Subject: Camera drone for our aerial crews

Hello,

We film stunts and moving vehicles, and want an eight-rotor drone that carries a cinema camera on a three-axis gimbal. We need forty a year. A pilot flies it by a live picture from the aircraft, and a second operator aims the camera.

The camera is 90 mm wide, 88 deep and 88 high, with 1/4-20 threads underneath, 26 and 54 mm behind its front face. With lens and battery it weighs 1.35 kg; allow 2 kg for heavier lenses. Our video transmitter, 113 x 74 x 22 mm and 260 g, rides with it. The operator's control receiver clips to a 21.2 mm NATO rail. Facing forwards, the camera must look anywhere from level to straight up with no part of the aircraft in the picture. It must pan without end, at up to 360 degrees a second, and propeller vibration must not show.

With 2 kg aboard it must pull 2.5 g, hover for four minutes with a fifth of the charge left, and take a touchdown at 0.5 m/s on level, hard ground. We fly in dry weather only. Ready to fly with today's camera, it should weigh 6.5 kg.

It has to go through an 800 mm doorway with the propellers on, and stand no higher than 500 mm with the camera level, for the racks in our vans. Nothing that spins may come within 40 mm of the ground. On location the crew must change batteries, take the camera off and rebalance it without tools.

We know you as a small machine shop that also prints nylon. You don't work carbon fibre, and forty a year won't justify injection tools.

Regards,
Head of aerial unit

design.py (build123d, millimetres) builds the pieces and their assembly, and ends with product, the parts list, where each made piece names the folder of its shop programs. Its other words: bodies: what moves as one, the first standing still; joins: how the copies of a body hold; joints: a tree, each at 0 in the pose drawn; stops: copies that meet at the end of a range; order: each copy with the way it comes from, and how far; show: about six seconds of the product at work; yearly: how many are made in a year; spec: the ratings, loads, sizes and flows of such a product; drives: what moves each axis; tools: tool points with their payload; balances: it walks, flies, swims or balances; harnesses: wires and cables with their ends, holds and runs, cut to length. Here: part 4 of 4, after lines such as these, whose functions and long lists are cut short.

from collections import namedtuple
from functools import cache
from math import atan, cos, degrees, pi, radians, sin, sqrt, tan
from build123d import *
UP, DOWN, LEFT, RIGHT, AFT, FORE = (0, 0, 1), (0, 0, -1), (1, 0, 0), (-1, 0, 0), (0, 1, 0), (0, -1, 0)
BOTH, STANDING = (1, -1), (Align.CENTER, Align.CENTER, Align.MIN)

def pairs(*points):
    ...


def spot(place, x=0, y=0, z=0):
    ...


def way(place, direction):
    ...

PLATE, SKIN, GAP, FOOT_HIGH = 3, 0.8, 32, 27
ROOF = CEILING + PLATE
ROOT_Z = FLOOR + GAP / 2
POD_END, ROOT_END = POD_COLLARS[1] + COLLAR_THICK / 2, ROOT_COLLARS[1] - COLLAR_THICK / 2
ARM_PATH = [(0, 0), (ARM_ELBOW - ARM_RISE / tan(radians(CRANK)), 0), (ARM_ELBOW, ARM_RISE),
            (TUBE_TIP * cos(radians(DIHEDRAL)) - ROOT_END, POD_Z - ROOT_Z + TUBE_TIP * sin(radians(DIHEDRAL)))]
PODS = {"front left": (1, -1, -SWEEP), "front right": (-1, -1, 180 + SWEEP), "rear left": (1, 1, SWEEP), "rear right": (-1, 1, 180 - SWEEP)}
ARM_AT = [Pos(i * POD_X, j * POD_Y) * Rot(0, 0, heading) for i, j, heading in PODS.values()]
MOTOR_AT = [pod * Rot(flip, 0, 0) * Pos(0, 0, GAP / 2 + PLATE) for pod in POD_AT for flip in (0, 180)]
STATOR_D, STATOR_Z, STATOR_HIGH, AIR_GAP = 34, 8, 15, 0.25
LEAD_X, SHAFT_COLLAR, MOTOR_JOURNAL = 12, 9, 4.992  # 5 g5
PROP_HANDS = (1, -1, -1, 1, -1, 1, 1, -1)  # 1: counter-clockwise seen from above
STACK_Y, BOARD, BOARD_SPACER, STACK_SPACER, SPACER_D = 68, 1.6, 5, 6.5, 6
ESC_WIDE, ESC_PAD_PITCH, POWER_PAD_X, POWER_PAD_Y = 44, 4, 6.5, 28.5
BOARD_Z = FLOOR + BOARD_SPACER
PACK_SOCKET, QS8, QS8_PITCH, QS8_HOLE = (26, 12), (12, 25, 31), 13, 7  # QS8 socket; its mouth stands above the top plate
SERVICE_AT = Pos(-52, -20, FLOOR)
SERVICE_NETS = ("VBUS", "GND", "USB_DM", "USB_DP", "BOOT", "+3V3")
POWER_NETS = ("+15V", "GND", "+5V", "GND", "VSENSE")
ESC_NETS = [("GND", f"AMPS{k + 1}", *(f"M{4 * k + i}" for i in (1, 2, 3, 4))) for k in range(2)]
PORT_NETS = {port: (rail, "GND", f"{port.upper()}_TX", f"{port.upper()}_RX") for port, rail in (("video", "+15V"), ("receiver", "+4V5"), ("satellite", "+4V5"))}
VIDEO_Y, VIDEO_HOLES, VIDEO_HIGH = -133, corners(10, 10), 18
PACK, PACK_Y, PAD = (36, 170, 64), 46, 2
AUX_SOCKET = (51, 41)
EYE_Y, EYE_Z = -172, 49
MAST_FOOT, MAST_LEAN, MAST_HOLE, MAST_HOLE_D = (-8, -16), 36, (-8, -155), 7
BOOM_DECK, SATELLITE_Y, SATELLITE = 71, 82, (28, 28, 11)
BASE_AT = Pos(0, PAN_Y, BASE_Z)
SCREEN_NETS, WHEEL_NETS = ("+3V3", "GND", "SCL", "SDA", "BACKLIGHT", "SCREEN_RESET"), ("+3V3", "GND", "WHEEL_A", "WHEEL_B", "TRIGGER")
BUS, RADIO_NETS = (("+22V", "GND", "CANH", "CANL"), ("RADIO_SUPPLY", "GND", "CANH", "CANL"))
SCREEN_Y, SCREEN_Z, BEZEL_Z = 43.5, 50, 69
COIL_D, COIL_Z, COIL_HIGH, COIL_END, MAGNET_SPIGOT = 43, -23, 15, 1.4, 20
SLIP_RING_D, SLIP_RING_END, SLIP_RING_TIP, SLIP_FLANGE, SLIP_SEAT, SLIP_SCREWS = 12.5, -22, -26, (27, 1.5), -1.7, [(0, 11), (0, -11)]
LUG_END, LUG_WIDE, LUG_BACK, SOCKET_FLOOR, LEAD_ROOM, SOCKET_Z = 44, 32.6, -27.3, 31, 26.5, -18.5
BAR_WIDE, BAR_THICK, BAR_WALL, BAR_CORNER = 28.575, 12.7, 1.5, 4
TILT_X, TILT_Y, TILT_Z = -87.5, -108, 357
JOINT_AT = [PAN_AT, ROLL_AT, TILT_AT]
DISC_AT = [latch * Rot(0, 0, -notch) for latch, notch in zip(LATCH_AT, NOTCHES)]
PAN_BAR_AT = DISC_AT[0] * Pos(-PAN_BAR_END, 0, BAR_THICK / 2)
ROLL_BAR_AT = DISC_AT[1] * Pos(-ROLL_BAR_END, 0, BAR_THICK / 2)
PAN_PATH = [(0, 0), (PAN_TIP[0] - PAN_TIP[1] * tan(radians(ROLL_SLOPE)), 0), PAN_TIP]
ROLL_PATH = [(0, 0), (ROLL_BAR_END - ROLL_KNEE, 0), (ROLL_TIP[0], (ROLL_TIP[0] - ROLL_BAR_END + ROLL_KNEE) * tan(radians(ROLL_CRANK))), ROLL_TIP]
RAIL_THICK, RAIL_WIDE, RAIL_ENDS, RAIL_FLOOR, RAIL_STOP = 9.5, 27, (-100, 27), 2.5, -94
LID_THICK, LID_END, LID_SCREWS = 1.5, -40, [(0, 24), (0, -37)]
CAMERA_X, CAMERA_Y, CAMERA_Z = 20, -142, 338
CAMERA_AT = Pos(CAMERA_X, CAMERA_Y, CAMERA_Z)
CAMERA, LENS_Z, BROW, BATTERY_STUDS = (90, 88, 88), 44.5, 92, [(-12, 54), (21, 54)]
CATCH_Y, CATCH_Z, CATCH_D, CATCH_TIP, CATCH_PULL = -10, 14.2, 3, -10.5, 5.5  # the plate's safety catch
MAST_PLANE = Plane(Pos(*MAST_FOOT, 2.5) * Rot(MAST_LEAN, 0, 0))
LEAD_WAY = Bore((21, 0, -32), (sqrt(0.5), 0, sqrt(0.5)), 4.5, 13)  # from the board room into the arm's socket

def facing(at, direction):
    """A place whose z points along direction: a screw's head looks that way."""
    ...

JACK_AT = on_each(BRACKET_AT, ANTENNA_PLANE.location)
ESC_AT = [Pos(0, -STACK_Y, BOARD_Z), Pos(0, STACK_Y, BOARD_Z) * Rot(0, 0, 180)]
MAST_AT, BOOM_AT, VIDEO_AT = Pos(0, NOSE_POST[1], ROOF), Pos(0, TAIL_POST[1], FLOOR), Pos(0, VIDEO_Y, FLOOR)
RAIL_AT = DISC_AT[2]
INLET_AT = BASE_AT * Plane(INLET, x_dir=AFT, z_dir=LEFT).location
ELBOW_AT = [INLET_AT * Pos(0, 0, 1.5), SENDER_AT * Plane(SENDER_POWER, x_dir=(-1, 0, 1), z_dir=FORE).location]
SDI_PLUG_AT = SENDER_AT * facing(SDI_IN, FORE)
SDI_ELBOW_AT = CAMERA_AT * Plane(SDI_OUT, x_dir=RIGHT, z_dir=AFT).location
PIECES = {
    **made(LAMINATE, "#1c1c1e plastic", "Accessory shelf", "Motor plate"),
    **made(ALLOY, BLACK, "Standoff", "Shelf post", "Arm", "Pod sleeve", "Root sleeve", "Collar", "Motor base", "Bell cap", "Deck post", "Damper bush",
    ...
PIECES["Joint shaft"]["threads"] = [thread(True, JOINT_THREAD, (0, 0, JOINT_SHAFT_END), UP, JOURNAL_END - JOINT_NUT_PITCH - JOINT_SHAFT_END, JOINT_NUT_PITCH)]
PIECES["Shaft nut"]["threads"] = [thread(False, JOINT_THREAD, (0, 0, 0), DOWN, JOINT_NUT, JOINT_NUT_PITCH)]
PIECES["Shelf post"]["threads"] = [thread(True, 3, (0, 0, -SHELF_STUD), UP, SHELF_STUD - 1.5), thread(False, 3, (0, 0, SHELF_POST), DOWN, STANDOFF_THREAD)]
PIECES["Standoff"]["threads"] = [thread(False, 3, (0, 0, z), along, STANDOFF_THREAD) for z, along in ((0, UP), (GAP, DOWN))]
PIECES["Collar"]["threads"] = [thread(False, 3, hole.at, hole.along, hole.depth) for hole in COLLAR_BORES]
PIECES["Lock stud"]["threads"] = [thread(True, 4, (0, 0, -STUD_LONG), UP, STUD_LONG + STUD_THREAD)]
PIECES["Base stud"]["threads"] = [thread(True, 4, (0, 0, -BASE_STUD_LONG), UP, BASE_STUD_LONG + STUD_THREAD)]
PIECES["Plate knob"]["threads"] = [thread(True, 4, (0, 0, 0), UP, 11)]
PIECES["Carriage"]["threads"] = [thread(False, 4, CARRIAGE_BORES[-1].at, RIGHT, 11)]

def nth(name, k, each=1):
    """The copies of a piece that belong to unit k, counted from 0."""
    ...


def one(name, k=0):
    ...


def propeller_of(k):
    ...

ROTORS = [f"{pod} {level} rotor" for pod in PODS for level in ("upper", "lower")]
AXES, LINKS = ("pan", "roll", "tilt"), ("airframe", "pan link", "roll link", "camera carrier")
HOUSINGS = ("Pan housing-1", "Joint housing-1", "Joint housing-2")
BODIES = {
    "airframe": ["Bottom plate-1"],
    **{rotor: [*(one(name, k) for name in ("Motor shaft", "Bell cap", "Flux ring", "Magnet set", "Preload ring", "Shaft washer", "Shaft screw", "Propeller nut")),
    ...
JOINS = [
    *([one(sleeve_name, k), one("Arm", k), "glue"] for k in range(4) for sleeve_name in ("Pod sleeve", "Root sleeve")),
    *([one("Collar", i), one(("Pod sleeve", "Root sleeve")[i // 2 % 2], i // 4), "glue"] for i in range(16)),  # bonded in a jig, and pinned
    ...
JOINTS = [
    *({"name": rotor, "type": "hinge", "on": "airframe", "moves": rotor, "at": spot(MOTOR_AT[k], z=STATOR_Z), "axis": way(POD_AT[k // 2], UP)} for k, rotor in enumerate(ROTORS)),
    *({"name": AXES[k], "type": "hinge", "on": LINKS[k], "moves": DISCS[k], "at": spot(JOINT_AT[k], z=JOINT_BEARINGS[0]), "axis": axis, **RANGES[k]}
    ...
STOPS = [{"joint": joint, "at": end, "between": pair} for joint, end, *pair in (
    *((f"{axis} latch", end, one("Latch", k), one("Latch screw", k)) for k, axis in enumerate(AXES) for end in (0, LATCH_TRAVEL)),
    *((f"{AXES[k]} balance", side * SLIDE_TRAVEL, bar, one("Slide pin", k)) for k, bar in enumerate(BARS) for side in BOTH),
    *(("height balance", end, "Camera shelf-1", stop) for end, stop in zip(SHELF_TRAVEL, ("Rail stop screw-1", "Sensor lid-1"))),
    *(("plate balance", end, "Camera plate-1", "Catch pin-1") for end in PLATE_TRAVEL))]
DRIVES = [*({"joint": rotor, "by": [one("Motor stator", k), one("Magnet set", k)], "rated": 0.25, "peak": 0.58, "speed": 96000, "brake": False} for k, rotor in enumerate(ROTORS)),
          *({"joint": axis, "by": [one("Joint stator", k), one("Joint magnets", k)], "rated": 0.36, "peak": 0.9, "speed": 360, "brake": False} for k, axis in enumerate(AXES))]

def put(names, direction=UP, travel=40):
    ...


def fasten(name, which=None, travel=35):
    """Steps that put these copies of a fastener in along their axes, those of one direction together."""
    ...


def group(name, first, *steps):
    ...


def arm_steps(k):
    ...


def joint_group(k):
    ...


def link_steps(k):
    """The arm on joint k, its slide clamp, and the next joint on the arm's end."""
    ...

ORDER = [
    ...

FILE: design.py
    group("power", "Power board-1", put(nth("Pack socket", 0, 2))), put("@power"), put(nth("Speed controller", 0, 2)), *fasten("Board nut", range(4, 12)),
    *(step for k in range(4) for step in arm_steps(k)),
    put(nth("Stack spacer", 0, 4)), group("flight", "Flight controller-1", put(nth("Grommet", 0, 4), UP, 10)), put("@flight"), *fasten("Board nut", range(4)),
    put("Service port-1"), put("Video unit-1"), *fasten("Video screw"),
    group("eye", "Eye cradle-1", put("Pilot camera-1"), *fasten("Eye screw")), put("@eye"),
    *(step for k in range(2) for step in (group(f"jack {k + 1}", one("Antenna bracket", k), put(one("Antenna jack", k), way(JACK_AT[k], DOWN)), *fasten("Jack nut", [k])),
                                          put(f"@jack {k + 1}"))),
    put("Tail boom-1"), put("Satellite module-1"),
    group("roof", "Top plate-1", put("Aux socket-1"), put("Pack pad-1"), put(nth("Middle cushion", 0, 4)),
          group("float", "Floating plate-1", put(nth("Deck post", 0, 4)), *fasten("Deck screw", range(4))), put("@float"),
          put(nth("Cushion", 0, 8)[::2]), put(nth("Cushion", 0, 8)[1::2], DOWN), put(nth("Damper bush", 0, 4)),
          put(nth("Damper cup", 0, 8)[::2]), put(nth("Damper cup", 0, 8)[1::2], DOWN), *fasten("Damper screw"), *fasten("Damper nut")),
    put("@roof", UP, 120), *fasten("Top screw"), put("Receiver mast-1"), *fasten("Mast screw"), put("Receiver-1", tuple(MAST_PLANE.z_dir)),
    group("gimbal base", "Deck-1", put("Adapter-1"), *fasten("Adapter screw"), put("Inlet-1", LEFT),
          group("chassis", "Chassis-1", joint_group(0), put("@pan motor"), *fasten("Chassis screw"), put("Front bezel-1", FORE),
                put("Gimbal controller-1", AFT), *fasten("Controller screw")),
          put("@chassis"), *fasten("Cheek screw")),
    put("@gimbal base"), *fasten("Deck screw", range(4, 8), 12),
    group("right shell", "Right shell-1", put("Screen-1", AFT)), put("@right shell", RIGHT), *fasten("Shell screw", [1]), *fasten("Tongue screw", [1]),
    put(["Control unit-1", "Thumb wheel-1"], FORE), put("Port rail-2", RIGHT), *fasten("Port screw", (2, 3)),
    {"put": ["Gimbal radio-1"], "path": [(0, 0, -32), (-40, 0, 0)]}, put("Elbow antenna-1", FORE),
    put("Left shell-1", LEFT), *fasten("Shell screw", [0]), *fasten("Tongue screw", [0]),
    put("Port rail-1", LEFT), *fasten("Port screw", (0, 1)), *fasten("Base stud"), *fasten("Lock lever", [3]), put("Elbow plug-1", LEFT, 15),
    put(nth("Shelf post", 0, 4), UP, 130), put("Accessory shelf-1", UP, 70), *fasten("Shelf screw", travel=70),
    *link_steps(0), *link_steps(1),
    put("Tilt rail-1", LEFT), *fasten("Rail screw"), put("Attitude board-1", LEFT), *fasten("Sensor screw"), put("Sensor lid-1", LEFT), *fasten("Lid screw"),
    group("shelf", "Camera shelf-1", put("Video sender-1", DOWN), *fasten("Sender screw"), put("Carriage-1"), *fasten("Carriage screw"),
          put(["Catch body-1", "Catch pin-1"], RIGHT, 20)),
    put("@shelf", DOWN, 62), *fasten("Lock stud", [2]), *fasten("Lock lever", [2]), *fasten("Rail stop screw"), *fasten("Stub antenna", travel=12),
    group("camera", "Camera-1", put("Riser-1", DOWN), put("Camera plate-1", DOWN), *fasten("Camera screw"), put("Cage plate-1"), *fasten("Cage screw"),
          {**put(["Lens-1", "Front glass-1"], FORE), "turn": {"at": spot(CAMERA_AT, z=LENS_Z), "axis": FORE, "angle": 60}}, put("Camera battery-1", AFT)),
    {**put("@camera", AFT, 125), "aside": {"Catch pin-1": (-CATCH_PULL, 0, 0)}}, *fasten("Plate knob"),
    put("SDI elbow-1", AFT, 15), put(["SDI plug-1", "SDI terminator-1", "Elbow plug-2"], FORE, 15),
    *({"put": [pack], "path": [(0, 0, 70), (0, 300, 0)]} for pack in nth("Pack", 0, 2)), {"put": nth("Strap", 0, 2), "in_place": "threaded"},
    *fasten("Stalk antenna", travel=12),
    *(put(propeller_of(k), way(MOTOR_AT[k], UP), 22) for k in range(8)), *fasten("Propeller nut", travel=15),
]


# ======== Wiring
# 22.2 V   two packs in parallel, 91 A in a hover with the rated load and 128 A at rated torque: AWG8 leads with QS8-S plugs, power board, AWG8 to two
#          four-channel speed controllers (80 A a channel), three AWG16 phases through the arm to each rotor motor (19 A rms rated; no brake, no encoder).
#          At the motors' peak each side carries 220 A: within the plugs' and the packs' rating, and 36 K on the leads in 10 s.
#          As on such aircraft the rotors' supply has no fuse: the flight controller watches volts and amps. Each converter has its own.
# 22.2 V   behind a 5 A fuse, the gimbal: XT60, inlet, gimbal controller, and on with CAN to pan driver, roll driver, tilt driver and attitude board,
#          through a slip ring in each joint (AWG22, 6.5 A plugs, 8 A rings). Each driver feeds its own motor (0.8 A, chopped at 2 A; AWG26, 3 A plugs)
#          and carries the Hall sensors of its encoder. The gimbal's radio has a resettable fuse of 0.35 A.
# 15 V     power board, 1 A: the video unit alone (through the flight controller).
# 5 V      power board, 3 A, or on the bench the service port: each through its own diode to the flight controller's 4.5 V.
# 4.5 V    flight controller, receiver, satellite module.
# 3.3 V    on each board for its own chips; the gimbal controller's also feeds screen and thumb wheel.
# 14.4 V   camera battery: the camera by its contacts, the video sender by a lead.
# Stop     the pilot's disarm switch, or a lost link, ends all eight motor signals; pulling the pack plugs cuts the supply.
# Leads that run inside arms and shafts are threaded as those pieces go on, but are listed at the last of them

COLOURS, BUS_AMPS = ("red", "black", "yellow", "white", "blue", "green"), (2.5, 1.7, 0.85, 0.05)


def end(on, by, place, at, out, row=None, **more):
    """A socket, pad or lead of a bought unit, given in the frame of that place."""
    return {"on": on, "by": by, "at": spot(place, *at), "out": way(place, out), **({"row": way(place, row)} if row else {}), **more}


def socket(board, ref, **more):
    return {"board": board, "ref": ref, **more}


def led(place, *points):
    return [spot(place, *point) for point in points]


def tape(on, at):
    return {"by": "tape", "on": on, "at": at, "along": AFT}


def fine_wires(nets, amps=0.1, size="AWG28 silicone", loaded=2):
    colours = COLOURS if nets[0] != "GND" else ("black", "orange", *COLOURS[2:])
    return [[net, f"a.{pin}", f"b.{pin}", f"{size} {colour}", amps if pin <= loaded else 0.05] for pin, (net, colour) in enumerate(zip(nets, colours), 1)]


def lead(name, after, a, b, route, wires=None, cable=None, holds=None, **run):
    """A harness of one run from a to b; the route holds its free lengths and the points that it is led along."""
    return {"name": name, "after": after, "ends": {"a": a, "b": b}, "holds": holds or {}, "runs": [{"via": ["a", *route, "b"], **run}],
            **({"wires": wires} if wires else {"cables": [{"from": "a", "to": "b", **cable}]})}


def motor_lead(k):
    arm, (side, fore_aft, _) = k // 2, list(PODS.values())[k // 2]
    tube, layer = ARM_AT[arm] * Pos(ROOT_END, 0, ROOT_Z), BOTH[k % 2]
    beside = 4.5 * layer * side
    return lead(f"Motor lead {k + 1}", f"@arm {arm + 1}", end(one("Motor stator", k), "lead", MOTOR_AT[k], (LEAD_X, 0, STATOR_Z - 1.9), DOWN, AFT, pitch=2.9),
                end(one("Speed controller", arm // 2), "solder", Pos(0, fore_aft * STACK_Y, BOARD_Z),
                    (side * (ESC_WIDE / 2 - 2), layer * 1.5 * ESC_PAD_PITCH, BOARD + 1.7), (side, 0, 0), AFT, pitch=ESC_PAD_PITCH),
                [290, *led(MOTOR_AT[k], (LEAD_X - 1, 0, -6), (0, layer * beside, -17), (-32, layer * beside, -19)),
                 *led(tube, *((x, beside, z) for x, z in ARM_PATH[2:0:-1])), "root", 31 - 2 * layer * fore_aft],
                [[f"{phase}{k + 1}", f"a.{pin}", f"b.{pin}", "AWG16 silicone black", 19] for pin, phase in enumerate("UVW", 1)],
                holds={"root": {"by": "glue", "on": one("Arm", arm), "at": spot(tube, 1, beside, -4.5), "along": way(tube, RIGHT)}}, cover="braid")


def pack_lead(k):
    """Long enough for the pack's way aft."""
    side = BOTH[k]
    return lead(f"Pack lead {k + 1}", one("Strap", 1), end(one("Pack", k), "lead", Pos(0, PACK_Y, ROOF + PAD), (side * 10, 0, 30), FORE, UP, pitch=7),
                end(one("Pack socket", k), "QS8", Pos(*pairs(PACK_SOCKET)[k], BOARD_Z + BOARD), (0, 0, QS8[2]), UP, (0, side, 0)),
                [150, *((side * x, y, z) for x, y, z in ((9, 0, 95), (12, -24, 108), (21, -8, 123)))], fine_wires(("VBAT", "GND"), 64, "AWG8 silicone"))


def controller_feed(k, pole):
    net, colour = (("VBAT", "red"), ("GND", "black"))[pole]
    return lead(f"Speed controller {k + 1} {colour} feed", "Speed controller-2", socket("Power board-1", f"J{3 + 2 * k + pole}", out=(FORE, AFT)[k]),
                end(one("Speed controller", k), "solder", ESC_AT[k], (BOTH[pole] * POWER_PAD_X, ESC_WIDE / 2 - 3.5, BOARD + 3.4), AFT), [20],
                [[net, "a.1", "b.1", f"AWG8 silicone {colour}", 64]])


def controller_signals(k, route, **holds):
    return lead(f"Speed controller {k + 1} signals", "@flight", socket("Flight controller-1", f"J{k + 2}"),
                end(one("Speed controller", k), "JST SH 6", ESC_AT[k], (0, -ESC_WIDE / 2, BOARD + 1.5), FORE, LEFT), route, fine_wires(ESC_NETS[k]), holds=holds)


def aerial_lead(k):
    side = BOTH[k]
    return lead(f"Aerial lead {k + 1}", f"@jack {k + 1}", end("Video unit-1", "U.FL", VIDEO_AT, (side * 13, 11, VIDEO_HIGH), UP, exit=AFT),
                end(one("Antenna jack", k), "lead", JACK_AT[k], (0, 0, -8), DOWN),
                [150, *((side * x, y, z) for x, y, z in ((24, -98, 54), (28, -72, 55), (36, -46, 47), (36, -10, 44)))], cable={"kind": "coax", "d": 1.13})


def power_socket(board, ref, amps=6.5, **more):
    """A Pico-Lock socket."""
    return socket(board, ref, amps=amps, mm2=0.5, **more)


def bus_wires(amps):
    return [*fine_wires(BUS[:2], amps, "AWG22 PTFE"), *fine_wires(BUS, size="AWG26 PTFE")[2:]]


def joint_motor_lead(k):
    return lead(f"{AXES[k].capitalize()} motor lead", one("Joint driver", k), end(one("Joint stator", k), "lead", JOINT_AT[k], (18.5, 2.5, COIL_Z - COIL_END), DOWN, AFT, pitch=1),
                power_socket(one("Joint driver", k), "J3", 3), [27, *led(JOINT_AT[k], (18.5, 3.5, -32), (17, 8, -35), (13, 13, -35))], fine_wires("UVW", 0.8, "AWG26 PTFE", 3))


def ring_lead(k):
    return lead(f"{AXES[k].capitalize()} ring lead", one("Joint driver", k), end(one("Slip ring rotor", k), "lead", JOINT_AT[k], (0, 0, SLIP_RING_TIP), DOWN, FORE, pitch=1),
                power_socket(one("Joint driver", k), "J2"), [15], bus_wires(BUS_AMPS[k + 1]))


def ring_outlet(k):
    return end(one("Slip ring case", k), "lead", DISC_AT[k], (0, 0, SLIP_SEAT + SLIP_FLANGE[1]), UP, AFT, pitch=1.2)


def arm_bus(k, bar_at, path, length):
    """From the slip ring of joint k to the next joint's driver. Waves in the arm give the balance slide its travel; silicone beds it in the lead way."""
    waves = [(30, 5, BAR_THICK / 2), (52, -6, BAR_THICK / 2)]
    bed = JOINT_AT[k + 1] * facing(LEAD_WAY.at, LEAD_WAY.along)
    return lead(f"{AXES[k + 1].capitalize()} bus", one("Joint driver", k + 1), ring_outlet(k), power_socket(one("Joint driver", k + 1), "J1", fitted_in_place=True),
                [length, *led(DISC_AT[k], (8, 0, BAR_THICK / 2), *waves), *led(bar_at, *((x, 0, z) for x, z in path[1:-1])),
                 *led(JOINT_AT[k + 1], (LUG_END, 0, SOCKET_Z), (31, 0, -21.5)), "bed", 28, *led(JOINT_AT[k + 1], (17, -8, -35), (13, -14, -35))],
                bus_wires(BUS_AMPS[k + 1]), holds={"bed": {"by": "glue", "on": HOUSINGS[k + 1], "at": spot(bed, z=7), "along": way(bed, DOWN)}}, cover="twisted")


def gimbal_socket(ref, **more):
    return socket("Gimbal controller-1", ref, **more)


def elbow_end(k, on):
    return end(on, "push-pull 2", ELBOW_AT[k], (22, 0, 7), LEFT, drawn=one("Elbow plug", k))


HARNESSES = [
    *map(motor_lead, range(8)), *map(joint_motor_lead, range(3)), *map(ring_lead, range(3)), *map(pack_lead, range(2)),
    *(controller_feed(k, pole) for k in range(2) for pole in range(2)),
    controller_signals(0, [28, (0, -104, 43)]), controller_signals(1, [110, (-2, -16, 57), (-2, 16, 57), (-2, 35, 50), "esc", 50, (0, 96, 47), (0, 102, 42)],
                                                                   esc=tape("Speed controller-2", (-3.5, STACK_Y - 6, BOARD_Z + BOARD + 2.4))),
    lead("Flight supply", "@flight", socket("Power board-1", "J9"), socket("Flight controller-1", "J1"), [30], fine_wires(POWER_NETS, 0.6, loaded=4)),
    lead("Video lead", "Video unit-1", socket("Flight controller-1", "J4"), end("Video unit-1", "JST GH 4", VIDEO_AT, (-9, 15, 14), AFT, LEFT), [22],
         fine_wires(PORT_NETS["video"], 0.55)),
    lead("Pilot camera lead", "@eye", end("Pilot camera-1", "FFC 20", Pos(0, EYE_Y, EYE_Z), (0, 9, 3), AFT, LEFT),
         end("Video unit-1", "FFC 20", VIDEO_AT, (0, -15, 12), FORE, LEFT), [19], cable={"kind": "FFC 20-way 0.5 pitch", "amps": 0.2}),  # MIPI lanes and supply
    lead("Service lead", "Service port-1", socket("Flight controller-1", "J7"), end("Service port-1", "lead", SERVICE_AT, (5.5, -8, 3), FORE, LEFT, pitch=1),
         [60, (-36, -62, 49), (-45, -45, 37)], fine_wires(SERVICE_NETS, 0.5), cover="twisted"),  # the only JST SH 7 plug: it fits no other socket
    *map(aerial_lead, range(2)),
    lead("Receiver lead", "Video unit-1", socket("Flight controller-1", "J5"),
         end("Receiver-1", "solder", MAST_AT * MAST_PLANE.location, (0, 6, 8), AFT, LEFT, pitch=2, after="Receiver-1"),
         [105, (6, -118, 55), (-4, -142, 55), (*MAST_HOLE, ROOF - 1), (-8, -163, 78)], fine_wires(PORT_NETS["receiver"]), cover="sleeve"),
    lead("Satellite lead", "Satellite module-1", socket("Flight controller-1", "J6"),
         end("Satellite module-1", "lead", BOOM_AT, (-7, SATELLITE_Y - SATELLITE[1] / 2, BOOM_DECK + 4), FORE, LEFT, pitch=1),
         [110, (5, -16, 57), (4, 16, 57), (4, 35, 50), "esc", 128, (9, 100, 44), "floor", 90, *led(BOOM_AT, (-11, 0, 12), (-10, 16, 19)), "beam", 65,
          *led(BOOM_AT, (-6, 60, 50), (-7, 59, 70))], fine_wires(PORT_NETS["satellite"]),
         holds={"esc": tape("Speed controller-2", (3.5, STACK_Y - 6, BOARD_Z + BOARD + 2.2)), "floor": tape("Bottom plate-1", (-9, 180, FOOT_HIGH + SKIN + 1.3)),
                "beam": tape("Tail boom-1", spot(BOOM_AT, -5.3, 44, 28.5))}),
    {"name": "Aux feed", "after": "@flight",
     "ends": {"plus": socket("Power board-1", "J7", out=UP), "minus": socket("Power board-1", "J8", out=UP),
              "aux": end("Aux socket-1", "solder", Pos(*AUX_SOCKET, ROOF), (0, 11, 0), DOWN, LEFT, pitch=7.2)},
     "holds": {"fork": {"at": (26, 44, 48), "along": AFT}},
     "runs": [["plus", 19, "fork"], ["minus", 19, "fork"], {"via": ["fork", 60, (36, 62, 44), (48, 56, 48), "aux"], "cover": "sleeve"}],
     "wires": [["+22V", "plus.1", "aux.1", "AWG18 silicone red", 2.6], ["GND", "minus.1", "aux.2", "AWG18 silicone black", 2.6]]},
    lead("Gimbal lead", "Elbow plug-1", end("Aux socket-1", "XT60", Pos(*AUX_SOCKET, ROOF), (0, 0, 4.2), FORE, LEFT), elbow_end(0, "Inlet-1"),
         [125, (40, 8, 90), (37, -18, 112), (32, -42, 98)], fine_wires(BUS[:2], 2.6, "AWG20 silicone"), cover="sleeve"),

    lead("Inlet lead", "@chassis", end("Inlet-1", "lead", INLET_AT, (0, 0, -9), DOWN, LEFT, pitch=1.8), power_socket("Gimbal controller-1", "J1"),
         [39, *led(BASE_AT, (3, 14, -5), (0, 25, -2), (0, 27, 6))], [[net, f"a.{pin}", f"b.{3 - pin}", *rest] for pin, (net, _, _, *rest) in enumerate(bus_wires(2.6)[:2], 1)]),
    lead("Pan bus", "Joint driver-1", power_socket("Joint driver-1", "J1"), power_socket("Gimbal controller-1", "J2", after="Gimbal controller-1"),
         [34, *led(BASE_AT, (11, 15, 55.5), (4, 17, 53), (2, 21, 47.5))], bus_wires(BUS_AMPS[0]), cover="twisted"),
    lead("Radio lead", "Gimbal radio-1", end("Gimbal radio-1", "lead", BASE_AT, (-36, 16, 46.5), AFT, UP, pitch=1), gimbal_socket("J4"),
         [55, *led(BASE_AT, (-30, 32, 45), (-17, 34, 44), (-11, 36, 40))], fine_wires(RADIO_NETS), cover="twisted"),
    lead("Screen lead", "@right shell", end("Screen-1", "JST SH 6", BASE_AT, (7, SCREEN_Y - 6, SCREEN_Z - 8), FORE, LEFT), gimbal_socket("J5"),
         [20, *led(BASE_AT, (8, 29, 40))], fine_wires(SCREEN_NETS, size="AWG30 silicone")),
    lead("Wheel lead", "Gimbal controller-1", end("Control unit-1", "JST SH 5", BASE_AT, (0, -8, 22), AFT, LEFT), gimbal_socket("J6"),
         [80, *led(BASE_AT, (-3, 4, 28), (0, 9, 42), (3, 14, 30), (3, 7, 16))], fine_wires(WHEEL_NETS, size="AWG30 silicone")),
    arm_bus(0, PAN_BAR_AT, PAN_PATH, 170), arm_bus(1, ROLL_BAR_AT, ROLL_PATH, 245),
    lead("Attitude bus", "Attitude board-1", ring_outlet(2), power_socket("Attitude board-1", "J1"),
         [60, *led(RAIL_AT, (4, 1, 6), (9, 9, 6), (2, 16, 6), (-3, 8, 6))], bus_wires(BUS_AMPS[3])),

    lead("SDI loop", "SDI plug-1", end("Video sender-1", "BNC", SDI_PLUG_AT, (0, 0, 60), UP, drawn="SDI plug-1"),
         end("Camera-1", "BNC", SDI_ELBOW_AT, (12, 0, 15), LEFT, drawn="SDI elbow-1"),
         [228, (-57, -222, 298), (-60, -238, 329), (-65, -212, 358), (-68, -155, 341), "lid", 150, (-65, -55, 358)], cable={"kind": "coax", "d": 2.8},
         holds={"lid": tape("Sensor lid-1", spot(RAIL_AT, 0, -17, RAIL_THICK + LID_THICK + 1.4))}),  # taped once the gimbal is balanced
    lead("Sender supply", "Elbow plug-2", elbow_end(1, "Video sender-1"), end("Camera battery-1", "barrel", CAMERA_AT, (-27, CAMERA[1] + 24, 62), RIGHT, exit=FORE),
         [210, (-50, -145, 325), (-46, -135, 355), (-36, -105, 385), (-30, -70, 398)], cable={"kind": "2x0.25 cable", "d": 3, "amps": 0.8}),
]


def shot(turns, seconds, **gimbal):
    return {"move": {**{rotor: hand * 360 * turns for rotor, hand in zip(ROTORS, PROP_HANDS)}, **gimbal}, "seconds": seconds, "steady": True}


product = {
    "name": "Coaxial X8 cinelifter with three-axis camera gimbal",
    "yearly": 40,
    "pieces": PIECES,
    "bodies": BODIES,
    "joins": JOINS,
    "joints": JOINTS,
    "stops": STOPS,
    "drives": DRIVES,
    "balances": True,
    "tools": [{"on": "Camera plate-1", "at": (CAMERA_X, TILT_Y, TILT_Z), "payload_kg": 0.65}],
    "harnesses": HARNESSES,
    "order": ORDER,
    "show": [shot(2, 1.5, pan=50, roll=0, tilt=-30), shot(4, 1.5, pan=0, roll=35, tilt=20), shot(6, 1.5, pan=-70, roll=-35, tilt=60),
             shot(8, 1.5, pan=-180, roll=0, tilt=-20), shot(10, 1.5, pan=-360, roll=0, tilt=0)],
    "spec": {"grams": 6500,
             "volts": 22.2,
             "loads": [{"on": "Motor plate-1", "newtons": 60, "way": UP, "at": spot(MOTOR_AT[0])}]},  # one pod at full throttle
}
